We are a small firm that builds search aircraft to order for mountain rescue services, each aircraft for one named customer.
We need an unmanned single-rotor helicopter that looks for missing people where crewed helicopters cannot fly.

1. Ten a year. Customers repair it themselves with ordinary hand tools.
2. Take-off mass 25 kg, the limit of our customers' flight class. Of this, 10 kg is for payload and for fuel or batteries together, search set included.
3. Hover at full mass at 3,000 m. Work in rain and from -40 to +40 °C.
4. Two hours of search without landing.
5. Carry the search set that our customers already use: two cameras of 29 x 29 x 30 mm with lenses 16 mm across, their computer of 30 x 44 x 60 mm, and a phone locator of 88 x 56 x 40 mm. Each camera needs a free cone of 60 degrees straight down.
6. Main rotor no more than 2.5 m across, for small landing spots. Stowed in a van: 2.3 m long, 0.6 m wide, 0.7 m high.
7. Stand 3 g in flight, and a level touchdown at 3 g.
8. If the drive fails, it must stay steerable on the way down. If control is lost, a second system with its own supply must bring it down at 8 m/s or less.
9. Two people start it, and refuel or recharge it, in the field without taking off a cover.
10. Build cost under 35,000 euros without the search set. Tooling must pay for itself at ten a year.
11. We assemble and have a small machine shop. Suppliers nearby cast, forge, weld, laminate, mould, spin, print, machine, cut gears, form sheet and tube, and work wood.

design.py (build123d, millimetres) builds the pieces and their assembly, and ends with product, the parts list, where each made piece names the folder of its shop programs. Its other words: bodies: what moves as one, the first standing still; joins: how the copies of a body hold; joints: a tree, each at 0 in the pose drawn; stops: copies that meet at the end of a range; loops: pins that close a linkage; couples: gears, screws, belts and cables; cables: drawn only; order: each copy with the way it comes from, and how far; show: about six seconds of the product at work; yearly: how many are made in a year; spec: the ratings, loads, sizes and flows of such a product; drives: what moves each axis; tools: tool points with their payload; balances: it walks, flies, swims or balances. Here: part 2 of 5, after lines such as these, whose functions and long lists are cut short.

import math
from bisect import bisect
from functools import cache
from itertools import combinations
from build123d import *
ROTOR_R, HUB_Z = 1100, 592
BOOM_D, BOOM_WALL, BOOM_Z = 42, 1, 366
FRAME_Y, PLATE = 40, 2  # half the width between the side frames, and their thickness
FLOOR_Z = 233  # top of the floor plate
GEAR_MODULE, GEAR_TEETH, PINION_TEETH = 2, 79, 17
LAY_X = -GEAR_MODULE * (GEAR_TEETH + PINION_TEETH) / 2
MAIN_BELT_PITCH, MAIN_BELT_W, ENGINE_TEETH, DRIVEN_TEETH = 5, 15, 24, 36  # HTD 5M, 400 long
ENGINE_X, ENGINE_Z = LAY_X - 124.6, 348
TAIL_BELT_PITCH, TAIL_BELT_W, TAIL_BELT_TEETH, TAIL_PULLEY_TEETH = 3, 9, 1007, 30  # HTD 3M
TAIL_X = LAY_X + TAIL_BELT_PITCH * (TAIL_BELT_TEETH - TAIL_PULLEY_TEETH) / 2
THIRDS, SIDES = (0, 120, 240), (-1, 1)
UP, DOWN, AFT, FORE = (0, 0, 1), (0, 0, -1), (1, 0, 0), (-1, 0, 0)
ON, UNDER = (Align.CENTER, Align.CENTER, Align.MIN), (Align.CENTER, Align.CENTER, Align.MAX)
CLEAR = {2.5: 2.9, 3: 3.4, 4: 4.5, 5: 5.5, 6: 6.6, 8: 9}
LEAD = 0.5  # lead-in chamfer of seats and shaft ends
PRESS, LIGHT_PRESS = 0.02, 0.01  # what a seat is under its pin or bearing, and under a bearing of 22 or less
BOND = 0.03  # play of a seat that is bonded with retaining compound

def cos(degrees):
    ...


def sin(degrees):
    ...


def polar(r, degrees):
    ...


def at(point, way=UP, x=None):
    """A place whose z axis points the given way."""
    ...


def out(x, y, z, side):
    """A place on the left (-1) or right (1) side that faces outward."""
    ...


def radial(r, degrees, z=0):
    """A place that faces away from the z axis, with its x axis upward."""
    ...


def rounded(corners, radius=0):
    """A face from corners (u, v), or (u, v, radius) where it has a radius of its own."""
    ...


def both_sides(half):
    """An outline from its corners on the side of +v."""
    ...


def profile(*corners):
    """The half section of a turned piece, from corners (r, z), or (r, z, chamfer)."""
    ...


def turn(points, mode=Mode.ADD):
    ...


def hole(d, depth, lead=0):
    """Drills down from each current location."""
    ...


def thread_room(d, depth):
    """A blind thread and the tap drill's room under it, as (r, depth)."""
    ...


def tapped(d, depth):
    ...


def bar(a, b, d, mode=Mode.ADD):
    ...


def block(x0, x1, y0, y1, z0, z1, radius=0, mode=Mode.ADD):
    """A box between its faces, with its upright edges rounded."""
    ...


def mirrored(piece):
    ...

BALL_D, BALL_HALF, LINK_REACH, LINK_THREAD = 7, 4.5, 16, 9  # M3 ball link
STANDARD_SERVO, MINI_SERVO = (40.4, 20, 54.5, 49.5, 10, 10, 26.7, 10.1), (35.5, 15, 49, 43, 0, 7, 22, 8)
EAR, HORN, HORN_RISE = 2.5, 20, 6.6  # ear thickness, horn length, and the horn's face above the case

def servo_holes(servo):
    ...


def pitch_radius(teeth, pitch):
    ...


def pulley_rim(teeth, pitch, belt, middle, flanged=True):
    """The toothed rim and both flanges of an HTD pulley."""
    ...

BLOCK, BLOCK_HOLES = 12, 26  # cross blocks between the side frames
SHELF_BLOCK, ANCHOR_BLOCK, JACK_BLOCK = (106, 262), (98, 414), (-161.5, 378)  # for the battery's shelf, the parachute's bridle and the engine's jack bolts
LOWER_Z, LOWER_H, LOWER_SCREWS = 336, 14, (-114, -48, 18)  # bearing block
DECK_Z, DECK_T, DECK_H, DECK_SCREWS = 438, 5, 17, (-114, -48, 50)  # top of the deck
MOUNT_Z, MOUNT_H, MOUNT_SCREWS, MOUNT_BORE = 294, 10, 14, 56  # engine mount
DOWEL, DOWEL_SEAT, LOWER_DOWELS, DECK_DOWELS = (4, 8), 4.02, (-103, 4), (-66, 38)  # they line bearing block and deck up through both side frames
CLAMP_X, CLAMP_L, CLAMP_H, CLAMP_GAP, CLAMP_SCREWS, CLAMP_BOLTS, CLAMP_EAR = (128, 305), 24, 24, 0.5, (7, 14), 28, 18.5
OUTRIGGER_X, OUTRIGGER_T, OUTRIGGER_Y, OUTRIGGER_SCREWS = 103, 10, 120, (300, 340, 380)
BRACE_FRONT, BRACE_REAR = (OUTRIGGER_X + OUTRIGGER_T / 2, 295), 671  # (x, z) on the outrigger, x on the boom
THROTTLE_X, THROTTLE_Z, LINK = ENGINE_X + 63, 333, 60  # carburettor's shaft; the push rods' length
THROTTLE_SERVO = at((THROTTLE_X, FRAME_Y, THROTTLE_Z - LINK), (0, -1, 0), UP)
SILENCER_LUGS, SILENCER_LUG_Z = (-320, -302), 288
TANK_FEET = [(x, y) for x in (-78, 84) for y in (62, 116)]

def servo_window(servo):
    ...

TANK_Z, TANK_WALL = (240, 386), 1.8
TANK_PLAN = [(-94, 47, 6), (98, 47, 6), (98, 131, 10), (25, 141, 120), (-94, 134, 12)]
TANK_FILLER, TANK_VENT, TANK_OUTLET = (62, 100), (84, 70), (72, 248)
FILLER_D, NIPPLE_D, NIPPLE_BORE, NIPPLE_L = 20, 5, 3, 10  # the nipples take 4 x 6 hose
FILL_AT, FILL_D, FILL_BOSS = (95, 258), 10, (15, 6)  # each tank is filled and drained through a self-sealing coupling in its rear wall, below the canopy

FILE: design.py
FUEL_COUPLINGS = [at((TANK_PLAN[1][0] + FILL_BOSS[1], side * FILL_AT[0], FILL_AT[1]), AFT) for side in SIDES]
TANK_PLUGS = [Pos(TANK_FILLER[0], side * TANK_FILLER[1], TANK_Z[1] + NIPPLE_L) for side in SIDES]
TANK_INSERTS = [at((x, side * y, FLOOR_Z), DOWN) for side in SIDES for x, y in TANK_FEET]
TANK_SCREWS = [place * Pos(0, 0, PLATE) for place in TANK_INSERTS]

# ---------------------------------------------------------------- engine
CASE, CRANK_D, CRANK_FLAT, ENGINE_BOLTS = 76, 12, 5, 26
ENGINE_TOP = ENGINE_Z - MOUNT_Z - MOUNT_H  # half the height of crankcase and heads
HEAD_Y, HEAD_R, COVER_Y, PORT, PORT_SCREWS = (122, 146), 26, 158, (-32, 18, 10), 11  # the exhaust port: x, z, bore; its flange's screws lie above and below it
HEAD_TAP, HEAD_BOLTS = 21, [(-16, HEAD_Y[1], 31), (24, HEAD_Y[1], 28), (-26, HEAD_Y[1], -27), (26, HEAD_Y[1], -27), (-10, COVER_Y, 6)]
FAN_Z, FAN_H, FAN_D, FAN_HUB, FAN_VANES = 399, 15, 96, 22, 12
BELT_Z, CRANK_ENDS = 457, (246, 490)
DOG_FLATS, DOG_H = 19, 12  # the hexagon under the crankshaft, for the socket of the ground crew's geared starter
MAGNET, TRIGGER_R, PICKUP_SCREWS = (4, 3), 13, (23, 8.5)  # a magnet in the crankshaft's collar times the spark through a Hall pickup on the crankcase
SHROUD_SCREW_Y, GENERATOR_H, FLANGE_T, SPARK_PLUG = 131, 38, 4, (8, 135)
THROTTLE_FACE = FRAME_Y - MINI_SERVO[5] - HORN_RISE
ENGINE = Pos(ENGINE_X, 0, ENGINE_Z)


def crank_section(play=0):
    """The crankshaft's end, with its driving flat."""
    return (Face(Wire.make_circle(CRANK_D / 2 + play)) & rounded([(-10, -10), (CRANK_FLAT + play, -10), (CRANK_FLAT + play, 10), (-10, 10)])).faces()[0]


def make_engine():
    x, z = THROTTLE_X - ENGINE_X, THROTTLE_Z - ENGINE_Z
    with BuildPart() as engine:
        block(-CASE / 2, CASE / 2, -CASE / 2, CASE / 2, -ENGINE_TOP, ENGINE_TOP, 10)
        for side in SIDES:
            bar((0, side * 30, 0), (0, side * HEAD_Y[0], 0), 50)
            with BuildSketch(*[Plane(out(0, y, 0, side)) for y in range(48, HEAD_Y[0] - 2, 7)]):
                RectangleRounded(78, 78, 24)
            extrude(amount=2)
            with BuildSketch(Plane(out(0, HEAD_Y[0], 0, side))):
                RectangleRounded(2 * ENGINE_TOP, 2 * ENGINE_TOP, HEAD_R)
            extrude(amount=HEAD_Y[1] - HEAD_Y[0])
            chamfer(engine.faces().sort_by(Axis.Y)[0 if side < 0 else -1].edges(), 3)
            with BuildSketch(Plane(out(5, HEAD_Y[1], 0, side))):
                RectangleRounded(52, 38, 13)
            extrude(amount=COVER_Y - HEAD_Y[1])
            fillet(engine.faces().sort_by(Axis.Y)[0 if side < 0 else -1].edges(), 5)
            with Locations(*[out(*spot, side) for spot in HEAD_BOLTS]):
                hole(9, 4)
                hole(5, HEAD_TAP)
            with Locations(out(PORT[0], HEAD_Y[1], PORT[1], side)):
                hole(PORT[2], 10)
            with Locations(*[out(PORT[0], HEAD_Y[1], PORT[1] + k * PORT_SCREWS, side) for k in SIDES]):
                hole(4, 11)
            bar((SPARK_PLUG[0], side * SPARK_PLUG[1], 1 - ENGINE_TOP), (SPARK_PLUG[0], side * SPARK_PLUG[1], -ENGINE_TOP - 16), 8)
            with Locations((0, side * SHROUD_SCREW_Y, ENGINE_TOP)):
                hole(4, 10)
        block(CASE / 2 - 1, x + 12, -14, 14, z - 14, z + 14, 3)  # carburettor
        bar((x - 4, -13, z), (x - 4, -37, z), 30)  # air filter
        bar((x, 13, z), (x, THROTTLE_FACE - 8, z), 10)
        bar((x, 0, z - 13), (x, 0, z - 22), 4)  # fuel nipple
        bar((x, 4, z), (x, THROTTLE_FACE, z), 5.06, Mode.SUBTRACT)
        Cylinder(CRANK_D / 2 + 0.03, 2 * ENGINE_TOP, mode=Mode.SUBTRACT)
        with Locations(*[at((a * ENGINE_BOLTS, b * ENGINE_BOLTS, -ENGINE_TOP), DOWN) for a in SIDES for b in SIDES]):
            hole(5, 14)
        with Locations(*[(PICKUP_SCREWS[0], k * PICKUP_SCREWS[1], ENGINE_TOP) for k in SIDES]):
            hole(3, 8)
    return engine.part


def make_crankshaft():
    low, high, fan, rotor = (z - ENGINE_Z for z in (*CRANK_ENDS, FAN_Z, MOUNT_Z - 6))
    with BuildPart() as crank:
        turn([(0, rotor), (8, rotor), (8, -ENGINE_TOP - 0.1), (CRANK_D / 2, -ENGINE_TOP - 0.1), (CRANK_D / 2, ENGINE_TOP + 0.1), (TRIGGER_R, ENGINE_TOP + 0.1), (TRIGGER_R, fan), (0, fan)])
        extrude(Pos(0, 0, fan) * crank_section(), high - fan - 0.5, UP)
        extrude(Pos(0, 0, rotor) * crank_section(), rotor - low - 0.5, DOWN)
        with Locations(Pos(0, 0, high), at((0, 0, low), DOWN)):
            hole(6, 16)
        with Locations(radial(TRIGGER_R, 0, (ENGINE_TOP + fan) / 2)):
            hole(MAGNET[0] - PRESS, MAGNET[1] + 0.2)
    return crank.part


def make_pickup():
    with BuildPart() as pickup:
        block(TRIGGER_R + 1, PICKUP_SCREWS[0] + 5, -5, 5, 0, 6, 1)
        block(PICKUP_SCREWS[0] - 4, PICKUP_SCREWS[0] + 4, -PICKUP_SCREWS[1] - 4, PICKUP_SCREWS[1] + 4, 0, 2, 3)
        with Locations(*[(PICKUP_SCREWS[0], k * PICKUP_SCREWS[1], 2) for k in SIDES]):
            hole(CLEAR[3], 2)
    return pickup.part


def crank_bore():
    """The milled hole of a piece that the crankshaft's flat drives."""
    bore = crank_section(0.1)
    return bore.fillet_2d(2.05, bore.vertices().filter_by(lambda v: abs(v.Y) > 1))


def make_starter_dog():
    with BuildPart() as dog:
        with BuildSketch():
            RegularPolygon(DOG_FLATS / 2, 6, major_radius=False)
        extrude(amount=DOG_H)
        extrude(crank_bore(), DOG_H, UP, mode=Mode.SUBTRACT)
    return dog.part


def make_throttle():
    """The butterfly's shaft and lever; the lever's face lies on z = 0."""
    with BuildPart() as throttle:
        with BuildSketch():
            SlotCenterPoint((HORN / 2, 0), (HORN, 0), 7)
            with Locations((HORN, 0)):
                Circle(1.5, mode=Mode.SUBTRACT)
        extrude(amount=-3.5)
        Cylinder(2.5, THROTTLE_FACE - 4.1, align=ON)
    return throttle.part


@cache
def make_plug_cap():
    with BuildPart() as cap:
        turn(profile((0, 17), (3.85, 17), (3.85, 0), (7, 0), (7, 8), (8, 8), (8, 26, 2), (0, 26)))
    return cap.part


SILENCER_X, SILENCER_Y, SILENCER_Z, SILENCER_GAP = (-332, -278), 150, (303, 401), 18  # the gap keeps its heat from frame and looms
PIPE_D, GASKET_T, PIPE_FLANGE_T = 12, 1, 3
OUTLET = [(-288, 90, SILENCER_Z[0] + 1), (-288, 90, 288), (-244, 90, 288), (-230, 104, 240)]  # it ends well behind and below the canopy's chin, and blows down and outward
SHIELD_T, SHIELD_GAP, SHIELD_R, SHIELD_Y, SHIELD_LEGS, SHIELD_SCREWS = 0.8, 3, 1, (62, SILENCER_Y), (36, 57), 27  # a heat shield before, under and over each silencer
SHIELD_HALF = (SILENCER_Z[1] - SILENCER_Z[0]) / 2 + SHIELD_GAP + SHIELD_T
SHIELDS = [at((SILENCER_X[0] - SHIELD_GAP - SHIELD_T, side * sum(SHIELD_Y) / 2, sum(SILENCER_Z) / 2), AFT, UP) for side in SIDES]
SHIELD_BOSSES = [[shield * Pos(k * SHIELD_SCREWS, 0, SHIELD_T) * Rot(180, 0, 0) for k in SIDES] for shield in SHIELDS]
EXHAUST_PORTS = [at((ENGINE_X + PORT[0], side * HEAD_Y[1], ENGINE_Z + PORT[1]), (0, side, 0), UP) for side in SIDES]


@cache
def exhaust_flange(thick):
    with BuildPart() as flange:
        with BuildSketch():
            add(rounded([(-2 * PORT_SCREWS, 0, 4), (0, -10, 8), (2 * PORT_SCREWS, 0, 4), (0, 10, 8)]))
            Circle(PORT[2] / 2, mode=Mode.SUBTRACT)
            with Locations(*[(k * PORT_SCREWS, 0) for k in SIDES]):
                Circle(CLEAR[4] / 2, mode=Mode.SUBTRACT)
        extrude(amount=thick)
    return flange.part


@cache
def make_silencer_right():
    """Its flange is screwed to the cylinder head; its lug steadies it on the side frame."""
    (x, y, z), inner = EXHAUST_PORTS[1].position + Vector(0, GASKET_T, 0), FRAME_Y + PLATE
    entry = SILENCER_X[1] - 16
    with BuildPart() as silencer:
        block(*SILENCER_X, inner + SILENCER_GAP, SILENCER_Y, *SILENCER_Z, 4)
        block(SILENCER_LUGS[0] - 8, SILENCER_LUGS[1] + 8, inner, inner + PLATE, SILENCER_LUG_Z - 8, SILENCER_Z[0])
        block(SILENCER_LUGS[0] - 8, SILENCER_LUGS[1] + 8, inner, inner + 2 * SILENCER_GAP, SILENCER_Z[0] - PLATE, SILENCER_Z[0])
        add(EXHAUST_PORTS[1] * Pos(0, 0, GASKET_T) * exhaust_flange(PIPE_FLANGE_T))
        for d, corners in ((PIPE_D, [(x, y + 1, z), (x, SILENCER_Y + 12, z), (entry, SILENCER_Y + 12, z), (entry, SILENCER_Y - 1, z)]), (13, OUTLET)):
            with BuildLine() as pipe:
                FilletPolyline(*corners, radius=7.5)
            with BuildSketch(Plane(corners[0], z_dir=Vector(corners[1]) - Vector(corners[0]))):
                Circle(d / 2)
            sweep(path=pipe.wire())
        bar((entry, SILENCER_Y, z), (entry, SILENCER_Y + 3, z), 20)
        with Locations(out(x, y, z, 1) * Rot(180, 0, 0)):
            hole(PORT[2], 7)
        with Locations(at(OUTLET[-1], Vector(OUTLET[-1]) - Vector(OUTLET[-2]))):
            hole(11, 35)
        with Locations(*SHIELD_BOSSES[1]):
            Cylinder(4.5, SHIELD_GAP, align=UNDER)
            hole(4, 8)
        with Locations(*[out(lug, inner + PLATE, SILENCER_LUG_Z, 1) for lug in SILENCER_LUGS]):
            hole(CLEAR[4], PLATE)
    return silencer.part


def make_silencer_left():
    return mirrored(make_silencer_right())


@cache
def make_heat_shield():
    """Its x axis points upward and its legs aft."""
    t, half, (low, high) = SHIELD_T, SHIELD_HALF, SHIELD_LEGS
    with BuildPart() as shield:
        with BuildSketch(Plane.XZ):
            add(rounded([(-half, low), (-half, 0, SHIELD_R + t), (half, 0, SHIELD_R + t), (half, high), (half - t, high), (half - t, t, SHIELD_R), (t - half, t, SHIELD_R), (t - half, low)]))
        extrude(amount=(SHIELD_Y[1] - SHIELD_Y[0]) / 2, both=True)
        with Locations(*[(k * SHIELD_SCREWS, 0, t) for k in SIDES]):
            hole(CLEAR[4], t)
    return shield.part


def make_engine_mount():
    with BuildPart() as mount:
        block(-CASE / 2, CASE / 2, -FRAME_Y, FRAME_Y, 0, MOUNT_H, 5)
        with Locations((0, 0, MOUNT_H)):
            hole(MOUNT_BORE, MOUNT_H)
            with GridLocations(2 * ENGINE_BOLTS, 2 * ENGINE_BOLTS, 2, 2):
                hole(CLEAR[5], MOUNT_H)
        with Locations(*[out(k * MOUNT_SCREWS, FRAME_Y, MOUNT_H / 2, side) for k in SIDES for side in SIDES]):
            tapped(4, 7)
    return mount.part


def make_generator_stator():
    """Hangs from z = 0."""
    with BuildPart() as stator:
        block(-33, 33, -33, 33, -FLANGE_T, 0, 7)
        Cylinder(31, GENERATOR_H, align=UNDER)
        Cylinder(20.5, GENERATOR_H, align=UNDER, mode=Mode.SUBTRACT)
        with GridLocations(2 * ENGINE_BOLTS, 2 * ENGINE_BOLTS, 2, 2):
            hole(CLEAR[5], FLANGE_T)
    return stator.part


def make_generator_rotor():
    with BuildPart() as rotor:
        Cylinder(20, MOUNT_Z - 6 - CRANK_ENDS[0] - DOG_H, align=ON)
        extrude(crank_section(0.02), GENERATOR_H, UP, mode=Mode.SUBTRACT)
    return rotor.part


def make_fan():
    """The crankshaft's end screw clamps the clutch through its hub."""
    with BuildPart() as fan:
        Cylinder(FAN_D / 2, 2, align=ON)
        Cylinder(FAN_HUB / 2, FAN_H, align=ON)
        with BuildSketch():
            with PolarLocations(FAN_D / 2 - 12, FAN_VANES):
                Rectangle(23, 1.6, rotation=-30)
        extrude(amount=FAN_H)
        extrude(crank_bore(), FAN_H, UP, mode=Mode.SUBTRACT)
    return fan.part


SHROUD_H, SHROUD_T, SHROUD_INLET = 26, 0.8, 70  # sheet, bent at a radius of its thickness
SHROUD_X, SHROUD_Y, SHROUD_LIP, SHROUD_FOOT = 51, HEAD_Y[0] + 2, (40, 30), (10, SHROUD_SCREW_Y + 6)  # half its sizes; the lips' free edge and inner end; the feet's half width and tip
SHROUD_BEND = 2 * SHROUD_T


def shroud_side(half, end=None):
    """The section from the top's edge down one side, and on into a lip or foot that ends at end."""
    t, bend, top = SHROUD_T, SHROUD_BEND, SHROUD_H
    if end is None:
        low = [(half, bend + t), (half - t, bend + t)]
    elif end < half:
        low = [(half, 0, bend), (end, 0), (end, t), (half - t, t, t)]
    else:
        low = [(half, t, t), (end, t), (end, 0), (half - t, 0, bend)]
    return rounded([(half - bend - 1, top), (half, top, bend), *low, (half - t, top - t, t), (half - bend - 1, top - t)])


def make_shroud():
    """Stands on the cylinder heads; its lips lead the fan's air down through the fins of both barrels."""
    x, y = SHROUD_X - SHROUD_BEND, SHROUD_Y - SHROUD_BEND
    with BuildPart() as shroud:
        block(-x, x, -y, y, SHROUD_H - SHROUD_T, SHROUD_H)
        for angle in (0, 180):
            flank, end = (plane.rotated((0, 0, angle)) for plane in (Plane.XZ, Plane.YZ))
            extrude(flank * shroud_side(SHROUD_X), y - 1, both=True)
            extrude(end * shroud_side(SHROUD_Y), x - 1, both=True)
            extrude(end * shroud_side(SHROUD_Y, SHROUD_FOOT[1]), SHROUD_FOOT[0], both=True)
            for side in SIDES:
                extrude(flank.offset(side * (y - 1 + SHROUD_LIP[1]) / 2) * shroud_side(SHROUD_X, SHROUD_LIP[0]), (y - 1 - SHROUD_LIP[1]) / 2, both=True)
        with Locations((0, 0, SHROUD_H)):
            hole(SHROUD_INLET, SHROUD_T)
        with Locations(*[(0, side * SHROUD_SCREW_Y, SHROUD_T) for side in SIDES]):
            hole(CLEAR[4], SHROUD_T)
    return shroud.part


CLUTCH_Z = FAN_Z + FAN_H
DRUM_Z = BELT_Z + MAIN_BELT_W / 2 + 2.5 - CLUTCH_Z  # the drum lies above its pulley, which leaves the fan's inlet free


def make_clutch_hub():
    with BuildPart() as hub:
        Cylinder(9, CRANK_ENDS[1] - CLUTCH_Z, align=ON)
        with BuildSketch(Plane.XY.offset(DRUM_Z + 4)):
            Circle(26)
            Rectangle(60, 2, mode=Mode.SUBTRACT)  # between the two lined shoes
        extrude(amount=15)
        extrude(crank_section(0.02), CRANK_ENDS[1] - CLUTCH_Z, UP, mode=Mode.SUBTRACT)
    return hub.part


def make_clutch_drum():
    with BuildPart() as drum:
        turn(profile((0, DRUM_Z), (28.5, DRUM_Z, 1), (28.5, DRUM_Z + 21), (26, DRUM_Z + 21), (26, DRUM_Z + 3), (0, DRUM_Z + 3)))
        pulley_rim(ENGINE_TEETH, MAIN_BELT_PITCH, MAIN_BELT_W, BELT_Z - CLUTCH_Z)
        Cylinder(9, 2 * DRUM_Z, align=ON, mode=Mode.SUBTRACT)
    return drum.part


GENERATOR_SCREWS = [at((ENGINE_X + a * ENGINE_BOLTS, b * ENGINE_BOLTS, MOUNT_Z - FLANGE_T), DOWN) for a in SIDES for b in SIDES]
HEAD_SCREWS = [ENGINE * out(x, y - 4, z, side) for side in SIDES for x, y, z in HEAD_BOLTS]
PICKUP = ENGINE * Pos(0, 0, ENGINE_TOP)
PICKUP_BOLTS = [PICKUP * Pos(PICKUP_SCREWS[0], k * PICKUP_SCREWS[1], 2) for k in SIDES]
TRIGGER = ENGINE * radial(TRIGGER_R - MAGNET[1] - 0.2, 0, (ENGINE_TOP + FAN_Z - ENGINE_Z) / 2)
EXHAUST_SCREWS = [port * Pos(k * PORT_SCREWS, 0, GASKET_T + PIPE_FLANGE_T) for port in EXHAUST_PORTS for k in SIDES]
SHIELD_BOLTS = [boss * Pos(0, 0, SHIELD_T) for bosses in SHIELD_BOSSES for boss in bosses]
SHROUD_SCREWS = [ENGINE * Pos(0, side * SHROUD_SCREW_Y, ENGINE_TOP + SHROUD_T) for side in SIDES]
JACK_L = 35
JACK_BOLTS = [at((ENGINE_X + CASE / 2 + JACK_L, side * BLOCK_HOLES, JACK_BLOCK[1]), AFT) for side in SIDES]  # their tips take the belt's pull at the top of the crankcase
JACK_NUTS = [at((JACK_BLOCK[0] + BLOCK / 2, side * BLOCK_HOLES, JACK_BLOCK[1]), AFT) for side in SIDES]
PLUG_CAPS = [ENGINE * at((SPARK_PLUG[0], side * SPARK_PLUG[1], -ENGINE_TOP), DOWN) for side in SIDES]
SILENCER_SCREWS = [out(x, FRAME_Y + 2 * PLATE, SILENCER_LUG_Z, side) for side in SIDES for x in SILENCER_LUGS]
SILENCER_NUTS = [place * Pos(0, 0, -2 * PLATE) * Rot(180, 0, 0) for place in SILENCER_SCREWS]

# ---------------------------------------------------------------- reduction and mast
MAST_BEARING, LAY_BEARING, LIFT_BEARING = (15, 32, 9), (12, 28, 8), (15, 28, 9)  # 6002, 6001, 51102
MAST_D, LAY_D, LAY_SEAT = MAST_BEARING[0], 14, LAY_BEARING[0]
LOWER_TOP, LIFT_Z = LOWER_Z + LOWER_H, LOWER_Z + 2
MAST_Z = (LIFT_Z - LIFT_BEARING[2], HUB_Z + 13)
LAY_UPPER_Z, FREEWHEEL_Z, FREEWHEEL = DECK_Z - DECK_H, 441, (12, 18, 26)  # drawn cup roller clutch HFL1226
FREEWHEEL_PLAY, LIFT_PLAY = 0.3, 0.4  # the freewheel overruns between spacer and washer; the lift bearing's race centres itself
GEAR_Z, GEAR_W, GEAR_WEB, GEAR_BOLTS, GEAR_PILOT, GEAR_PIN_Z = 392, 20, 8, 21, 26, 379
PINION_Z, PINION_HUB, PINION_W, PINION_PIN = 381, 10, 22, 4
BACKLASH, MAGNET_R, GEAR_WINDOW = 0.15, 68, (46, 28)
SWASH_Z, SWASH_TRAVEL, SWASH_BALL = 519, 12, (20, 35, 12, 16, 29)  # GE20C: bore, outside, outer and inner width, sphere
TOWER_BEARING_Z, TOWER_D, TOWER_FLANGE, TOWER_BOLTS, TOWER_PILOT = 480, 39, (58, 5), 24.5, 40
SERVO_R, SERVO_Z, SERVO_MOUNT = 64, SWASH_Z - LINK, (34, 6, 62, 12.5)  # the mount: width, thickness, height, its screws
SERVO_SIDES = (1, -1, 1)  # which way round the mast each case lies, to clear the belt
GUIDE_X, GUIDE_W, GUIDE_FOOT, GUIDE_SCREWS = -52, 18, 11, 5
SERVO_FACE = STANDARD_SERVO[5] + HORN_RISE + BALL_HALF  # from the push rod to the mount
SERVO_MOUNTS = [Rot(0, 0, a) * Pos(SERVO_R, k * (SERVO_FACE + SERVO_MOUNT[1] / 2), DECK_Z) for a, k in zip(THIRDS, SERVO_SIDES)]
DECK_BOLT_SPOTS = [*((mount * Pos(k * SERVO_MOUNT[3], 0, 0)).position for mount in SERVO_MOUNTS for k in SIDES), *(Vector(GUIDE_X, k * GUIDE_SCREWS, DECK_Z) for k in SIDES)]
TOWER_SPOTS = [polar(TOWER_BOLTS, 45 + 90 * k) for k in range(4)]
SENSOR_SPOT = (MAGNET_R, 0)


def gear_face(teeth, phase=0):
    """Involute teeth of 20 degrees, with the first centred on phase."""
    pitch = GEAR_MODULE * teeth / 2
    base, root, tip = pitch * cos(20), pitch - 1.25 * GEAR_MODULE, pitch + GEAR_MODULE
    involute = lambda r: math.degrees(math.tan(math.acos(min(base / r, 1))) - math.acos(min(base / r, 1)))
    half = lambda r: math.degrees((math.pi * GEAR_MODULE / 2 - BACKLASH) / 2 / pitch) + involute(pitch) - involute(r)
    start, edges = max(base, root), []
    for k in range(teeth):
        middle = phase + 360 * k / teeth
        spot = lambda r, side: polar(r, middle + side * half(r))
        for side in SIDES:
            edges.append(Edge.make_three_point_arc(spot(start, side), spot((start + tip) / 2, side), spot(tip, side)))
            edges += [Edge.make_line(spot(root, side), spot(start, side))] if start > root else []
        edges += [Edge.make_line(spot(tip, -1), spot(tip, 1)), Edge.make_line(spot(root, 1), polar(root, middle + 360 / teeth - half(root)))]
    return Face(Wire(edges))


GEAR_PROFILE = profile((GEAR_PILOT / 2, 0, LEAD), (GEAR_MODULE * (GEAR_TEETH / 2 + 1), 0), (GEAR_MODULE * (GEAR_TEETH / 2 + 1), GEAR_W), (64, GEAR_W), (64, GEAR_WEB), (GEAR_PILOT / 2, GEAR_WEB))


def make_main_gear():
    with BuildPart() as gear:
        extrude(gear_face(GEAR_TEETH), GEAR_W, UP)
        turn([(0, 0), GEAR_PROFILE[1], GEAR_PROFILE[0], *GEAR_PROFILE[:-4:-1], (0, GEAR_W)], Mode.SUBTRACT)
        with Locations((0, 0, GEAR_WEB)):
            with PolarLocations(GEAR_BOLTS, 6):
                hole(CLEAR[4], GEAR_WEB)
            with PolarLocations(GEAR_WINDOW[0], 6, 30):
                hole(GEAR_WINDOW[1], GEAR_WEB)
        with Locations((MAGNET_R, 0, GEAR_W)):
            hole(MAGNET[0] - 0.1, MAGNET[1])
    return gear.part


PINION_PROFILE = profile((LAY_D / 2, 0, LEAD), (12, 0, LEAD), (12, PINION_HUB), (GEAR_MODULE * (PINION_TEETH / 2 + 1), PINION_HUB), (GEAR_MODULE * (PINION_TEETH / 2 + 1), PINION_HUB + PINION_W), (LAY_D / 2, PINION_HUB + PINION_W, LEAD))


def make_pinion():
    with BuildPart() as pinion:
        extrude(Pos(0, 0, PINION_HUB) * gear_face(PINION_TEETH), PINION_W, UP)
        Cylinder(12, PINION_HUB + PINION_W, align=ON)
        turn([(0, 0), (13, 0), (13, LEAD), (12, LEAD), *PINION_PROFILE[2::-1], *PINION_PROFILE[:-3:-1], (0, PINION_HUB + PINION_W)], Mode.SUBTRACT)
        bar((0, -13, PINION_HUB / 2), (0, 13, PINION_HUB / 2), PINION_PIN - PRESS, Mode.SUBTRACT)
    return pinion.part


HUB_FLANGE = GEAR_Z - LOWER_TOP  # the gear hub stands on the lower bearing
GEAR_HUB_PROFILE = profile((MAST_D / 2, 0, LEAD), (9.5, 0), (9.5, GEAR_PIN_Z - LOWER_TOP - 6), (13, GEAR_PIN_Z - LOWER_TOP - 6, LEAD), (13, HUB_FLANGE - 7), (27, HUB_FLANGE - 7, LEAD), (27, HUB_FLANGE),
                           (GEAR_PILOT / 2 - 0.02, HUB_FLANGE), (GEAR_PILOT / 2 - 0.02, HUB_FLANGE + GEAR_WEB - 1, LEAD), (MAST_D / 2, HUB_FLANGE + GEAR_WEB - 1, LEAD))
CROSS_SEAT = 11.5  # where the cross bolts' heads and nuts bear


def cross_bolt_hole(d, z):
    """A close hole along y, with a spot face at each end."""
    with Locations(*[out(0, 15, z, side) for side in SIDES]):
        hole(d + 6, 15 - CROSS_SEAT)
        hole(d + 0.1, 15)


def make_gear_hub():
    with BuildPart() as hub:
        turn(GEAR_HUB_PROFILE)
        with Locations((0, 0, HUB_FLANGE)), PolarLocations(GEAR_BOLTS, 6):
            hole(4, 7)
        cross_bolt_hole(5, GEAR_PIN_Z - LOWER_TOP)
    return hub.part


HEAD_BOLT_Z, DRIVER_Z = HUB_Z - 18.5, HUB_Z - 31
MAST_L, MAST_TAP = MAST_Z[1] - MAST_Z[0], (8, 16)
MAST_PROFILE = profile(*thread_room(*MAST_TAP)[::-1], (MAST_D / 2, 0, LEAD), (MAST_D / 2, MAST_L, LEAD), (0, MAST_L))


def make_mast():
    with BuildPart() as mast:
        turn(MAST_PROFILE)
        for z, d in ((GEAR_PIN_Z, 5.1), (HEAD_BOLT_Z, 4.1)):
            bar((0, -MAST_D, z - MAST_Z[0]), (0, MAST_D, z - MAST_Z[0]), d, Mode.SUBTRACT)
    return mast.part


MAST_CAP_T = 4
MAST_CAP_PROFILE = profile((4.25, 0), (13.5, 0), (13.5, MAST_CAP_T, 1), (4.25, MAST_CAP_T))


def make_mast_cap():
    with BuildPart() as cap:
        turn(MAST_CAP_PROFILE)
    return cap.part


LAY_Z = LOWER_TOP - LAY_BEARING[2]
LAY_L, LAY_STEP, LAY_TAP = FREEWHEEL_Z + FREEWHEEL[2] + FREEWHEEL_PLAY - LAY_Z, LAY_UPPER_Z - LAY_Z, (6, 13)
LAY_PROFILE = profile((0, 0), (LAY_SEAT / 2, 0, LEAD), (LAY_SEAT / 2, LAY_BEARING[2]), (LAY_D / 2, LAY_BEARING[2], 0.3), (LAY_D / 2, LAY_STEP, 0.3), (LAY_SEAT / 2, LAY_STEP),
                      (LAY_SEAT / 2, LAY_L, LEAD), *((r, LAY_L - z) for r, z in thread_room(*LAY_TAP)))
TAIL_PULLEY_HUB, TAIL_PULLEY_HALF = 6, TAIL_BELT_W / 2 + 2
LAY_FLAT_Z, SET_FLAT = BOOM_Z - TAIL_PULLEY_HALF - TAIL_PULLEY_HUB / 2, (5.5, 0.5)  # flats for set screws: length, depth


def make_layshaft():
    with BuildPart() as shaft:
        turn(LAY_PROFILE)
        z = PINION_Z + PINION_HUB / 2 - LAY_Z
        bar((0, -LAY_D, z), (0, LAY_D, z), PINION_PIN, Mode.SUBTRACT)
        with Locations(radial(LAY_D / 2 - SET_FLAT[1], 0, LAY_FLAT_Z - LAY_Z)):
            Box(SET_FLAT[0], LAY_D, LAY_D, align=ON, mode=Mode.SUBTRACT)
    return shaft.part


def make_bearing_block():
    with BuildPart() as piece:
        with BuildSketch():
            add(rounded(both_sides([(-122, FRAME_Y), (26, FRAME_Y)]), 4))
            for side in SIDES:
                add([rounded([(x0, side * 19), (x1, side * 19), (x1, side * 35), (x0, side * 35)], 5.5) for x0, x1 in ((-96, -56), (-40, -12))], mode=Mode.SUBTRACT)
            add(rounded(both_sides([(-76, 14), (-23, 14)]), 5.5), mode=Mode.SUBTRACT)
        extrude(amount=LOWER_H)
        for x, (_, outside, width), lip in ((0, MAST_BEARING, 22), (LAY_X, LAY_BEARING, 22)):
            with Locations((x, 0, LOWER_H)):
                hole(outside - PRESS, width, LEAD)
                hole(lip, LOWER_H)
        with Locations(at((0, 0, 0), DOWN)):
            hole(LIFT_BEARING[1] + LIFT_PLAY, LIFT_Z - LOWER_Z, LEAD)
        with Locations(*[out(x, FRAME_Y, LOWER_H / 2, side) for x in LOWER_SCREWS for side in SIDES]):
            tapped(4, 7)
        with Locations(*[out(x, FRAME_Y, LOWER_H / 2, side) for x in LOWER_DOWELS for side in SIDES]):
            hole(DOWEL[0] - PRESS, DOWEL[1])
    return piece.part

def make_deck():
    """Its top lies on z = 0."""
    with BuildPart() as deck:
        with BuildSketch():
            add(rounded(both_sides([(-122, FRAME_Y), (-24, FRAME_Y), (-27, 84), (-6, 86), (14, FRAME_Y), (84, FRAME_Y)]), 5.5))
        extrude(amount=-DECK_T)
        with BuildSketch():
            add(rounded(both_sides([(-122, FRAME_Y), (58, FRAME_Y)]), 5.5))
            add(rounded(both_sides([(-76, 29), (70, 29)]), 5.5), mode=Mode.SUBTRACT)
        extrude(amount=-DECK_H)
        for x0, x1, y0, y1 in ((-107, -81, 18, 33), (-107, -81, -33, -18), (-73, -30, 14, 27), (-73, -30, -27, -14), (33, 57, -16, 16)):
            block(x0, x1, y0, y1, -DECK_H, 0, 5.5, Mode.SUBTRACT)
        with Locations(at((LAY_X, 0, -DECK_H), DOWN)):
            hole(LAY_BEARING[1] - PRESS, LAY_BEARING[2], LEAD)
            hole(22, DECK_H)
        hole(TOWER_PILOT, DECK_T)
        for spots, d in ((TOWER_SPOTS, 4), ([(p.X, p.Y) for p in DECK_BOLT_SPOTS], CLEAR[3]), ([SENSOR_SPOT], 8)):
            with Locations(*spots):
                hole(d, DECK_T)
        with Locations(*[out(x, FRAME_Y, -(DECK_H + DECK_T) / 2, side) for x in DECK_SCREWS for side in SIDES]):
            tapped(4, 7)
        with Locations(*[out(x, FRAME_Y, -(DECK_H + DECK_T) / 2, side) for x in DECK_DOWELS for side in SIDES]):
            hole(DOWEL[0] - PRESS, DOWEL[1])
    return deck.part


TOWER_SEAT, TOWER_STOP, TOWER_H = TOWER_BEARING_Z + MAST_BEARING[2] - DECK_Z, SWASH_Z - SWASH_BALL[3] / 2 - SWASH_TRAVEL - DECK_Z, SWASH_Z + SWASH_BALL[3] / 2 + SWASH_TRAVEL + 1 - DECK_Z
TOWER_PROFILE = profile((16.5, -4, LEAD), (TOWER_PILOT / 2 - 0.02, -4, LEAD), (TOWER_PILOT / 2 - 0.02, 0), (TOWER_FLANGE[0] / 2, 0), (TOWER_FLANGE[0] / 2, TOWER_FLANGE[1], LEAD), (TOWER_D / 2, TOWER_FLANGE[1]),
                        (TOWER_D / 2, TOWER_SEAT + 3), (12, TOWER_STOP), (SWASH_BALL[0] / 2 - 0.03, TOWER_STOP), (SWASH_BALL[0] / 2 - 0.03, TOWER_H, LEAD), (8, TOWER_H), (8, TOWER_SEAT + 2), (13, TOWER_SEAT + 2), (13, TOWER_SEAT),
                        ((MAST_BEARING[1] - PRESS) / 2, TOWER_SEAT), ((MAST_BEARING[1] - PRESS) / 2, TOWER_SEAT - MAST_BEARING[2]), (16.5, TOWER_SEAT - MAST_BEARING[2] - 1))


def make_tower():
    """Carries the mast's upper bearing, and the tube that the swashplate slides on."""
    with BuildPart() as tower:
        turn(TOWER_PROFILE)
        with Locations(*[(x, y, TOWER_FLANGE[1]) for x, y in TOWER_SPOTS]):
            hole(CLEAR[4], TOWER_FLANGE[1])
    return tower.part


def make_driven_pulley():
    """It has no flanges, so that the belt slides on from above; the clutch's pulley guides the belt."""
    with BuildPart() as pulley:
        Cylinder(14, FREEWHEEL[2] - 1, align=ON)
        pulley_rim(DRIVEN_TEETH, MAIN_BELT_PITCH, MAIN_BELT_W, BELT_Z - FREEWHEEL_Z, flanged=False)
        Cylinder(FREEWHEEL[1] / 2 - 0.01, FREEWHEEL[2], align=ON, mode=Mode.SUBTRACT)
    return pulley.part


def tail_pulley(bore):
    """The belt's middle lies on z = 0 and the hub hangs below."""
    with BuildPart() as pulley:
        pulley_rim(TAIL_PULLEY_TEETH, TAIL_BELT_PITCH, TAIL_BELT_W, 0)
        Cylinder(bore / 2 + 5.5, TAIL_PULLEY_HALF + TAIL_PULLEY_HUB, align=UNDER)
        Cylinder(bore / 2, 40, mode=Mode.SUBTRACT)
        with Locations(radial(bore / 2 + 5.5, 0, -TAIL_PULLEY_HALF - TAIL_PULLEY_HUB / 2)):
            hole(4, 6.5)
    return pulley.part


def make_main_belt():
    """Its teeth are left off"""
    span = LAY_X - ENGINE_X
    radii = [pitch_radius(teeth, MAIN_BELT_PITCH) for teeth in (ENGINE_TEETH, DRIVEN_TEETH)]
    lean = 90 + math.degrees(math.asin((radii[1] - radii[0]) / span))
    with BuildPart() as belt:
        for h, mode in ((1.2, Mode.ADD), (-0.12 * MAIN_BELT_PITCH, Mode.SUBTRACT)):
            spot = lambda k, a: Vector(k * span, 0) + Vector(polar(radii[k] + h, a))
            loop = [Edge.make_three_point_arc(spot(0, lean), spot(0, 180), spot(0, -lean)), Edge.make_line(spot(0, -lean), spot(1, -lean)),
                    Edge.make_three_point_arc(spot(1, -lean), spot(1, 0), spot(1, lean)), Edge.make_line(spot(1, lean), spot(0, lean))]
            extrude(Face(Wire(loop)), MAIN_BELT_W / 2, both=True, mode=mode)
    return belt.part


def make_tail_belt():
    """From the layshaft, a quarter turn along the boom; its teeth are left off"""
    span, inner = TAIL_X - LAY_X, pitch_radius(TAIL_PULLEY_TEETH, TAIL_BELT_PITCH) - 0.12 * TAIL_BELT_PITCH
    thick, half = 1.2, TAIL_BELT_W / 2

    def section(x, side):
        share = min(max((x - 20) / (span - 40), 0), 1)
        middle = Vector(x, side * (inner + thick / 2) * (1 - share), -side * (inner + thick / 2) * share)
        normal, across = Vector(0, cos(90 * share), -sin(90 * share)), Vector(0, sin(90 * share), cos(90 * share))
        return Wire.make_polygon([middle + normal * a * thick / 2 + across * b * half for a, b in ((-1, -1), (1, -1), (1, 1), (-1, 1))])

    with BuildPart() as belt:
        for side in SIDES:
            add(Solid.make_loft([section(x, side) for x in (0, *(20 + (span - 40) * k / 10 for k in range(11)), span)], ruled=True))
        add(Solid.revolve(Face(section(0, 1)), 180, Axis.Z))
        add(Solid.revolve(Face(section(span, -1)), 180, Axis((span, 0, 0), (0, 1, 0))))
    return belt.part


LAY = Pos(LAY_X, 0, 0)
MAST_BEARINGS = [Pos(0, 0, LOWER_TOP - MAST_BEARING[2]), Pos(0, 0, TOWER_BEARING_Z)]
LAY_BEARINGS = [LAY * Pos(0, 0, z) for z in (LAY_Z, LAY_UPPER_Z)]
LIFT = at((0, 0, LIFT_Z), DOWN)
GEAR_SCREWS = [Pos(*polar(GEAR_BOLTS, 60 * k), GEAR_Z + GEAR_WEB) for k in range(6)]
TOWER_SCREWS = [Pos(x, y, DECK_Z + TOWER_FLANGE[1]) for x, y in TOWER_SPOTS]
DECK_BOLTS = [at(p - Vector(0, 0, DECK_T), DOWN) for p in DECK_BOLT_SPOTS]
END_WASHERS = [Pos(ENGINE_X, 0, CRANK_ENDS[1]), at((ENGINE_X, 0, CRANK_ENDS[0]), DOWN), LAY * Pos(0, 0, LAY_Z + LAY_L)]
END_SCREWS = [place * Pos(0, 0, 1.6) for place in END_WASHERS]

# ---------------------------------------------------------------- swashplate
SWASH_BEARING = (40, 52, 7)  # 6808
LOWER_BALL_R, UPPER_BALL_R, UPPER_RISE = SERVO_R - HORN, 37, HUB_Z - LINK - SWASH_Z
RING_SEAT, GUIDE_PIN, GUIDE_PIN_R = UPPER_RISE - SWASH_BEARING[2] / 2, 3, 26
LOWER_RING_PROFILE = profile(((SWASH_BALL[1] - 2 * PRESS) / 2, -6, LEAD), (41, -6), (41, 4), (21.5, 4), (21.5, RING_SEAT), ((SWASH_BEARING[0] - BOND) / 2, RING_SEAT), ((SWASH_BEARING[0] - BOND) / 2, RING_SEAT + SWASH_BEARING[2], LEAD),
                             (16, RING_SEAT + SWASH_BEARING[2]), (16, 6), ((SWASH_BALL[1] - 2 * PRESS) / 2, 6))
LINK_ANGLE = -60  # from a blade to its pitch link, toward the leading edge
SWASH = Pos(0, 0, SWASH_Z)


def star(hub_r, arms, width, root=3.2):
    """A disc with square-ended arms (angle, reach) and round roots."""
    face = Face(Wire.make_circle(hub_r)).fuse(*[Rot(0, 0, a) * rounded([(0, -width / 2), (r, -width / 2, 1), (r, width / 2, 1), (0, width / 2)]) for a, r in arms]).faces()[0]
    return face.fillet_2d(root, [v for v in face.vertices() if abs(math.hypot(v.X, v.Y) - hub_r) < 1e-3 and any(abs(abs(v.Y * cos(a) - v.X * sin(a)) - width / 2) < 1e-3 for a, _ in arms)])


def make_lower_ring():
    with BuildPart() as piece:
        turn(LOWER_RING_PROFILE)
        extrude(star(25, [*((a, LOWER_BALL_R - BALL_HALF) for a in THIRDS), (180, 37)], 9), 20, both=True, mode=Mode.INTERSECT)
        with Locations(*[radial(LOWER_BALL_R - BALL_HALF, a) for a in THIRDS]):
            tapped(3, 8)
        with Locations(radial(37, 180)):
            hole(GUIDE_PIN - PRESS, 37 - GUIDE_PIN_R + 1)
    return piece.part


def make_upper_ring():
    angles = [0, *(a + LINK_ANGLE for a in THIRDS)]
    with BuildPart() as piece:
        extrude(star(28.5, [(a, UPPER_BALL_R - BALL_HALF) for a in angles], 10), 5, both=True)
        with Locations(at((0, 0, -5), DOWN)):
            hole(SWASH_BEARING[1] + BOND, 5 + SWASH_BEARING[2] / 2, LEAD)
            hole(SWASH_BEARING[1] - 3, 10)
        with Locations(*[radial(UPPER_BALL_R - BALL_HALF, a) for a in angles]):
            hole(3, 7)
    return piece.part


def make_swash_ball():
    bore, _, _, width, sphere = SWASH_BALL
    with BuildPart() as ball:
        Sphere(sphere / 2)
        Cylinder(sphere, width, mode=Mode.INTERSECT)
        Cylinder(bore / 2, width, mode=Mode.SUBTRACT)
    return ball.part


def make_swash_race():
    _, outside, width, _, sphere = SWASH_BALL
    with BuildPart() as race:
        Cylinder(outside / 2, width)
        Sphere(sphere / 2 + 0.03, mode=Mode.SUBTRACT)
    return race.part


@cache
def make_servo_mount():
    width, thick, high, screws = SERVO_MOUNT
    with BuildPart() as mount:
        with BuildSketch(Plane.XZ):
            add(rounded([(-width / 2, 0), (width / 2, 0), (width / 2, 24, 20), (14, high, 4), (-14, high, 4), (-width / 2, 24, 20)]))
            with Locations(Pos(0, SERVO_Z - DECK_Z) * Rot(0, 0, -90)):
                add(servo_window(STANDARD_SERVO), mode=Mode.SUBTRACT)
                with Locations(*servo_holes(STANDARD_SERVO)):
                    Circle(1.5, mode=Mode.SUBTRACT)
        extrude(amount=thick / 2, both=True)
        with Locations(*[at((k * screws, 0, 0), DOWN) for k in SIDES]):
            tapped(3, 6.5)
    return mount.part


GUIDE_SLOT = SWASH_TRAVEL + 8


def make_swash_guide():
    """A ball runs up and down its bore, and the lower ring's pin slides in the ball."""
    middle = SWASH_Z - DECK_Z
    top = middle + GUIDE_SLOT + 4
    with BuildPart() as guide:
        with BuildSketch(Plane.YZ):
            add(rounded([(-GUIDE_W / 2, 0), (GUIDE_W / 2, 0), (6, top, 1), (-6, top, 1)]))
            with Locations((0, middle)):
                SlotOverall(2 * GUIDE_SLOT, GUIDE_PIN + 1.5, rotation=90, mode=Mode.SUBTRACT)
        extrude(amount=GUIDE_FOOT / 2, both=True)
        with Locations((0, 0, top)):
            hole(BALL_D + 0.1, 2 * GUIDE_SLOT + 8)
        with Locations(*[at((0, k * GUIDE_SCREWS, 0), DOWN) for k in SIDES]):
            tapped(3, 8.5)
    return guide.part


# ---------------------------------------------------------------- main rotor
HUB_CORE, HUB_FLAT, HUB_ARM, HUB_REACH, HUB_HALF, SLEEVE_D, SLEEVE_L = 38, 13.5, 25, 28, 13, 26, 39
# Each spindle flaps on a level pin against two rubber rings, until its inner end meets the hub's bore
SPINDLE_D, SPINDLE_EYE, SPINDLE_COLLAR, SPINDLE_R, SPINDLE_PIN, SPINDLE_PIN_R = 10, 14, 16, 8.5, (6, 24), 17.5
FLAP, FLAP_BORE, DAMPER, DAMPER_SEAT = 4, 15.2, 2.5, (18.2, 5.6)
FLAP_BORE_L = 25  # the three bores run right through into the mast's bore
GRIP_BEARING, OUTER_BEARING, GRIP_THRUST = (10, 19, 5), (8, 22, 7), (8, 21, 7.5)
GRIP_R, THRUST_R, FORK_R, BOLT_R = HUB_REACH + 2, 54, 80, 128
OUTER_R = THRUST_R + GRIP_THRUST[2] + 1
SPINDLE_L, SPINDLE_STEP = OUTER_R + OUTER_BEARING[2] - SPINDLE_R, THRUST_R - 0.5 - SPINDLE_R
GRIP_D, FORK_D, GRIP_FLAT, FORK_SEAT, ARM_SCREWS = 27, 38, 12.5, 17.5, (41, 50)
CHORD, THICKNESS, ROOT_T, ROOT_R, BLADE_START = 80, 11.5, 18, 19, (150, 235)  # the root ends and the full chord begins at these radii
ROOT_PLATE_T, ROOT_PLATE_L, BLADE_BORE = 2.5, 44, 6.1
FORK_GAP = ROOT_T + 2 * ROOT_PLATE_T
DRIVER_L, DRIVER_LINK, DRIVER_H, DRIVER_SHIM, EYE = 40, 26, 8, 0.5, 4
HUB_PROFILE = profile((MAST_D / 2, -SLEEVE_L, LEAD), (SLEEVE_D / 2, -SLEEVE_L, LEAD), (SLEEVE_D / 2, -HUB_HALF), (32, -HUB_HALF), (32, HUB_HALF), (MAST_D / 2, HUB_HALF, LEAD))
ROTOR = [Pos(0, 0, HUB_Z) * Rot(0, 0, 180 + a) for a in THIRDS]  # each blade lies along the x axis of its place


def make_hub():
    """Its first arm points to +x."""
    with BuildPart() as hub:
        turn(HUB_PROFILE)
        Cylinder(HUB_CORE / 2, 2 * SLEEVE_L, mode=Mode.INTERSECT)
        with Locations(*[radial(HUB_FLAT, a) for a in THIRDS]):
            Box(2 * HUB_HALF, HUB_CORE, HUB_CORE, align=ON, mode=Mode.SUBTRACT)
            Cylinder(HUB_ARM / 2, HUB_REACH - HUB_FLAT, align=ON)
        with Locations(*[radial(HUB_REACH, a) for a in THIRDS]):
            hole(FLAP_BORE, FLAP_BORE_L)
            hole(*DAMPER_SEAT)
        with Locations(*[Rot(0, 0, a) * out(SPINDLE_PIN_R, HUB_HALF, 0, 1) for a in THIRDS]):
            hole(SPINDLE_PIN[0] - PRESS, 2 * HUB_HALF)
        cross_bolt_hole(4, HEAD_BOLT_Z - HUB_Z)
        bar((0, -SLEEVE_D, DRIVER_Z - HUB_Z), (0, SLEEVE_D, DRIVER_Z - HUB_Z), 3, Mode.SUBTRACT)
    return hub.part


SPINDLE_TAP, COLLAR_AT = (6, 12), HUB_REACH - SPINDLE_R
FLAP_EYE_D, FLAP_EYE_AT = SPINDLE_PIN[0] + 0.05, SPINDLE_PIN_R - SPINDLE_R
SPINDLE_PROFILE = profile((0, 0), (SPINDLE_EYE / 2, 0, LEAD), (SPINDLE_EYE / 2, COLLAR_AT), (SPINDLE_COLLAR / 2, COLLAR_AT), (SPINDLE_COLLAR / 2, COLLAR_AT + 1), (SPINDLE_D / 2, COLLAR_AT + 1),
                          (SPINDLE_D / 2, SPINDLE_STEP - 2), (OUTER_BEARING[0] / 2, SPINDLE_STEP), (OUTER_BEARING[0] / 2, SPINDLE_L, 0.2),
                          *((r, SPINDLE_L - z) for r, z in thread_room(*SPINDLE_TAP)))


@cache
def make_spindle():
    with BuildPart() as spindle:
        turn(SPINDLE_PROFILE)
        bar((0, -SPINDLE_EYE, FLAP_EYE_AT), (0, SPINDLE_EYE, FLAP_EYE_AT), FLAP_EYE_D, Mode.SUBTRACT)
    return spindle.part


GRIP_END, GRIP_SEAT, OUTER_SEAT = BOLT_R + 14, GRIP_BEARING[1] - LIGHT_PRESS, OUTER_BEARING[1] - LIGHT_PRESS
GRIP_MOUTH, MOUTH_R = OUTER_BEARING[1] + 0.5, OUTER_R + OUTER_BEARING[2] + 1  # the bore that the outer bearings go in by, and where it ends
GRIP_PROFILE = profile((GRIP_SEAT / 2, GRIP_R, LEAD), (GRIP_D / 2, GRIP_R, LEAD), (GRIP_D / 2, 60), (FORK_D / 2, 92), (FORK_D / 2, GRIP_END), (GRIP_MOUTH / 2, GRIP_END), (GRIP_MOUTH / 2, MOUTH_R),
                       (OUTER_SEAT / 2, MOUTH_R - 0.1), (OUTER_SEAT / 2, THRUST_R), (7, THRUST_R), (7, GRIP_R + GRIP_BEARING[2]), (GRIP_SEAT / 2, GRIP_R + GRIP_BEARING[2]))


def fork_plan(half, start, end, radius):
    """A grip seen along its blade bolt: two flats and a rounded end."""
    return Plane.YZ * rounded([(-half, start - 1), (half, start - 1), (half, end - 0.5, radius), (-half, end - 0.5, radius)])


@cache
def make_grip():
    """Its z axis runs outward from the mast and its x axis upward."""
    with BuildPart() as grip:
        turn(GRIP_PROFILE)
        extrude(fork_plan(GRIP_FLAT, GRIP_R, GRIP_END, 12), FORK_D, both=True, mode=Mode.INTERSECT)
        extrude(Plane.XZ * rounded([(-FORK_GAP / 2, FORK_R, 5.5), (FORK_GAP / 2, FORK_R, 5.5), (FORK_GAP / 2, GRIP_END + 1), (-FORK_GAP / 2, GRIP_END + 1)]), FORK_D, both=True, mode=Mode.SUBTRACT)
        with Locations(*[radial(FORK_D / 2, a, BOLT_R) for a in (0, 180)]):
            hole(13, FORK_D / 2 - FORK_SEAT)
            hole(BLADE_BORE, FORK_D / 2)
        with Locations(*[radial(GRIP_FLAT, 90, r) for r in ARM_SCREWS]):
            hole(3, GRIP_FLAT - 5)
    return grip.part


ARM_H, ARM_T = 8, 4.5


@cache
def make_pitch_arm():
    """Lies where it sits on a blade along +x."""
    tip, side = Vector(polar(UPPER_BALL_R - BALL_HALF, LINK_ANGLE)), Vector(polar(1, LINK_ANGLE + 90))
    inward = Vector(polar(-8.5, LINK_ANGLE))
    corners = [(ARM_SCREWS[1] + 5, -GRIP_FLAT, 1), (GRIP_R + 1, -GRIP_FLAT, 0.5), (27, -14.5, 3.2), (20, -16, 3.2), (*tuple(tip - side * 4 + inward)[:2], 2), (*tuple(tip - side * 4)[:2], 1), (*tuple(tip + side * 4)[:2], 1),
               (33, -GRIP_FLAT - ARM_T, 6), (ARM_SCREWS[1] + 5, -GRIP_FLAT - ARM_T, 2)]
    with BuildPart() as arm:
        extrude(rounded(corners), ARM_H / 2, both=True)
        with Locations(*[out(r, GRIP_FLAT + ARM_T, 0, -1) for r in ARM_SCREWS]):
            hole(CLEAR[3], ARM_T)
        with Locations(radial(UPPER_BALL_R - BALL_HALF, LINK_ANGLE)):
            hole(3, 12)
    return arm.part


def foil(u, thickness, edge):
    """Half the thickness of a symmetric four-digit section at the share u of its chord, with a blunt trailing edge."""
    return 5 * thickness * (0.2969 * u ** 0.5 - 0.126 * u - 0.3516 * u ** 2 + 0.2843 * u ** 3 - 0.1036 * u ** 4) * (1 - 0.3 * edge / thickness) + edge / 2 * u


def leading_edge(chord, root_r):
    return -root_r - 0.04 * chord


@cache
def blade(bolt, tip, start, chord, thickness, edge, root_t, root_r, bore):
    """A blade along +x with its leading edge toward -y and its bolt at the origin; the root's flats run out into the section."""
    lead = leading_edge(chord, root_r)

    def section(x, thick, blunt):
        upper = [Vector(x - bolt, lead + chord * u, foil(u, thick, blunt)) for u in (1 - cos(90 * k / 12) for k in range(13))]
        lower = [Vector(p.X, p.Y, -p.Z) for p in upper]
        return Wire([Edge.make_spline([*upper[:0:-1], *lower], parameters=list(range(25))), Edge.make_line(lower[-1], upper[-1])])

    back = bolt - root_r - 2
    plan = [(-root_r, -root_r, root_r - 0.5), (start[0] - bolt, -root_r, root_r), (start[1] - bolt - 4, lead - 1), (tip - bolt + 1, lead - 1), (tip - bolt + 1, lead + chord + 1), (start[1] - bolt + 2, lead + chord + 1),
            (start[0] - bolt, root_r, root_r), (-root_r, root_r, root_r - 0.5)]
    with BuildPart() as piece:
        add(Solid.make_loft([section(back, 1.5 * root_t, root_t / 2), section(start[0], 1.5 * root_t, root_t / 2), section(start[1], thickness, edge), section(tip, thickness, edge)], ruled=True))
        extrude(Pos(0, 0, -root_t / 2) * rounded(plan), root_t, UP, mode=Mode.INTERSECT)
        Cylinder(bore / 2, root_t, mode=Mode.SUBTRACT)
    return piece.part


MAIN_BLADE = (BOLT_R, ROTOR_R, BLADE_START, CHORD, THICKNESS, 1.2, ROOT_T, ROOT_R, BLADE_BORE)
NOSE_W, NOSE_SPAN = 6, (BLADE_START[1] + 5, ROTOR_R - 15)  # a brass leading edge, bonded into a notch, balances the section at a quarter of its chord and takes the rain


def nose_notch(mode):
    lead = leading_edge(CHORD, ROOT_R)
    block(NOSE_SPAN[0] - BOLT_R, NOSE_SPAN[1] - BOLT_R, lead - 1, lead + NOSE_W, -THICKNESS, THICKNESS, mode=mode)


@cache
def make_main_blade():
    with BuildPart() as wood:
        add(blade(*MAIN_BLADE))
        nose_notch(Mode.SUBTRACT)
    return wood.part


@cache
def make_nose_weight():
    with BuildPart() as weight:
        add(blade(*MAIN_BLADE))
        nose_notch(Mode.INTERSECT)
    return weight.part


@cache
def make_root_plate():
    """One is bonded to each face of a blade's root, and carries its pull to the bolt."""
    with BuildPart() as plate:
        with BuildSketch():
            add(rounded(both_sides([(BOLT_R - GRIP_END, GRIP_FLAT, 12), (ROOT_PLATE_L / 2, GRIP_FLAT, 30), (ROOT_PLATE_L, 8, 6)])))
            Circle(BLADE_BORE / 2, mode=Mode.SUBTRACT)
        extrude(amount=ROOT_PLATE_T)
    return plate.part


def make_driver_arm():
    """Straddles the hub's sleeve; its pivot is the y axis."""
    inner, outer = SLEEVE_D / 2 + DRIVER_SHIM + 0.05, SLEEVE_D / 2 + EYE - 0.1
    with BuildPart() as arm:
        with BuildSketch():
            add(rounded([(-4.5, -outer, 1), (15, -outer, 12), (30, EYE / 2, 6), (DRIVER_L + 4, EYE / 2, 1), (DRIVER_L + 4, EYE / 2 + 7, 2), (32, EYE / 2 + 7, 10), (17, outer, 12), (-4.5, outer, 1),
                         (-4.5, inner), (13, inner, 8), (21, 3, 8), (18, -5, 8), (11, -inner, 8), (-4.5, -inner)]))
        extrude(amount=DRIVER_H / 2, both=True)
        bar((0, -SLEEVE_D, 0), (0, SLEEVE_D, 0), EYE + 0.05, Mode.SUBTRACT)
        bar((DRIVER_L, 0, 0), (DRIVER_L, SLEEVE_D, 0), 3, Mode.SUBTRACT)
    return arm.part


def link_between(a, b):
    """The two ball links and the rod between two balls, given as places."""
    way = b.position - a.position
    ends = [at(ball.position, ball.z_axis.direction, way * k) for ball, k in ((a, 1), (b, -1))]
    return ends, at(a.position + way.normalized() * (LINK_REACH - LINK_THREAD + 1), -way)


def seated(ball):
    """Where a ball's screw bears."""
    return ball * Pos(0, 0, BALL_HALF)


SERVOS = [Rot(0, 0, a) * at((SERVO_R, k * SERVO_FACE, SERVO_Z), (0, -k, 0), DOWN) for a, k in zip(THIRDS, SERVO_SIDES)]
HORNS = [Rot(0, 0, a) * at((SERVO_R, k * SERVO_FACE, SERVO_Z), (0, -k, 0), FORE) for a, k in zip(THIRDS, SERVO_SIDES)]
SERVO_SCREWS = [servo * Pos(x, y, EAR) for servo in SERVOS for x, y in servo_holes(STANDARD_SERVO)]
HORN_BALLS = [horn * Pos(HORN, 0, SERVO_FACE) for horn in HORNS]
LOWER_BALLS = [radial(LOWER_BALL_R, a, SWASH_Z) for a in THIRDS]
UPPER_BALLS = [rotor * radial(UPPER_BALL_R, LINK_ANGLE, -LINK) for rotor in ROTOR]
GRIP_BALLS = [rotor * radial(UPPER_BALL_R, LINK_ANGLE) for rotor in ROTOR]
THROTTLE_HORN = at(THROTTLE_SERVO.position, (0, -1, 0), AFT)
THROTTLE = at((THROTTLE_X, THROTTLE_FACE, THROTTLE_Z), (0, -1, 0), AFT)
THROTTLE_BALLS = [THROTTLE_HORN * Pos(HORN, 0, FRAME_Y - THROTTLE_FACE + BALL_HALF), THROTTLE * Pos(HORN, 0, BALL_HALF)]
THROTTLE_SCREWS = [THROTTLE_SERVO * Pos(x, y, EAR) for x, y in servo_holes(MINI_SERVO)]
THROTTLE_NUTS = [place * Pos(0, 0, -EAR - PLATE) * Rot(180, 0, 0) for place in THROTTLE_SCREWS]
PUSH_RODS = [*zip(HORN_BALLS, LOWER_BALLS), *zip(UPPER_BALLS, GRIP_BALLS), tuple(THROTTLE_BALLS)]  # three to the swashplate, three to the grips, one to the throttle
ROD_BALLS = [ball for pair in PUSH_RODS for ball in pair]
ROD_ENDS = [end for pair in PUSH_RODS for end in link_between(*pair)[0]]
RODS = [link_between(*pair)[1] for pair in PUSH_RODS]
ROD_NUTS = [end * at((LINK_REACH, 0, 0), AFT) for end in ROD_ENDS]
ROD_L = LINK - 2 * (LINK_REACH - LINK_THREAD + 1)
DRIVER_BALL = ROTOR[0] * radial(UPPER_BALL_R, 0, -LINK)
DRIVER_DROP = DRIVER_Z - SWASH_Z - UPPER_RISE
DRIVER_SPAN = math.hypot(UPPER_BALL_R, DRIVER_DROP)
DRIVER_ANGLE = math.degrees(math.atan2(DRIVER_DROP, UPPER_BALL_R) - math.acos((DRIVER_L ** 2 + DRIVER_SPAN ** 2 - DRIVER_LINK ** 2) / (2 * DRIVER_L * DRIVER_SPAN)))
DRIVER = ROTOR[0] * Pos(0, 0, DRIVER_Z - HUB_Z) * Rot(0, DRIVER_ANGLE, 0)
DRIVER_SHIMS, DRIVER_SCREWS = ([DRIVER * out(0, SLEEVE_D / 2 + y, 0, side) for side in SIDES] for y in (0, EYE))
ELBOW = DRIVER * out(DRIVER_L, 0, 0, -1)
DRIVER_WAY = ELBOW.position - DRIVER_BALL.position
DRIVER_END = at(DRIVER_BALL.position, DRIVER_WAY.cross(ELBOW.z_axis.direction), DRIVER_WAY)
SPOKES = [rotor * radial(0, 0) for rotor in ROTOR]  # z outward along each blade


def on_spokes(*radii):
    return [spoke * Pos(0, 0, r) for spoke in SPOKES for r in radii]


ARM_BOLTS = [rotor * out(r, GRIP_FLAT + ARM_T, 0, -1) for rotor in ROTOR for r in ARM_SCREWS]
BLADE_BOLTS = [rotor * Pos(BOLT_R, 0, FORK_SEAT) for rotor in ROTOR]
BLADE_NUTS = [rotor * at((BOLT_R, 0, -FORK_SEAT), DOWN) for rotor in ROTOR]
ROOT_PLATES = [rotor * Pos(BOLT_R, 0, z) for rotor in ROTOR for z in (ROOT_T / 2, -FORK_GAP / 2)]
SPINDLE_PINS = [rotor * out(SPINDLE_PIN_R, -SPINDLE_PIN[1] / 2, 0, 1) for rotor in ROTOR]

# ---------------------------------------------------------------- boom, braces and rails
BOOM_X = (CLAMP_X[0] - CLAMP_L / 2, TAIL_X - 36)
HOUSING_D, HOUSING_X, HOUSING_PIN_X, HOUSING_GAP, CHEEK_T = 48, (-80, 32), -50, 14.5, 5
SLIT, PINCH_W, PINCH_R, PINCH_TIP = 2.5, 13, 28, 32  # of the slit clamps on the boom: the slit, the width over both lugs, their screw and their tip
BOOM_JACK_X, BOOM_JACK_T, BOOM_JACK_R, BOOM_JACK_ANGLE, BOOM_JACK_L = 326, 8, 27.5, 73, 16  # its two bolts push the boom aft from the rear clamp to tension the tail belt
COLLAR_L, COLLAR_Y, COLLAR_EARS, RECEIVER_X = 16, 28, 26.5, 585
BRACE_D, BRACE_WALL, EYE_HALF, EYE_REACH, EYE_SHANK, PLUG_L, PLUG_HEAD = 10, 1, 5.5, 33, 20, 16, 4
BRACE_BALLS = [(out(BRACE_FRONT[0], OUTRIGGER_Y + PLATE + EYE_HALF, BRACE_FRONT[1], side), out(BRACE_REAR, COLLAR_Y + EYE_HALF, BOOM_Z, side)) for side in SIDES]
BRACE_SPAN = (BRACE_BALLS[0][1].position - BRACE_BALLS[0][0].position).length
PLUG_AT = EYE_REACH - 9
BRACE_L = BRACE_SPAN - 2 * (PLUG_AT + PLUG_HEAD)
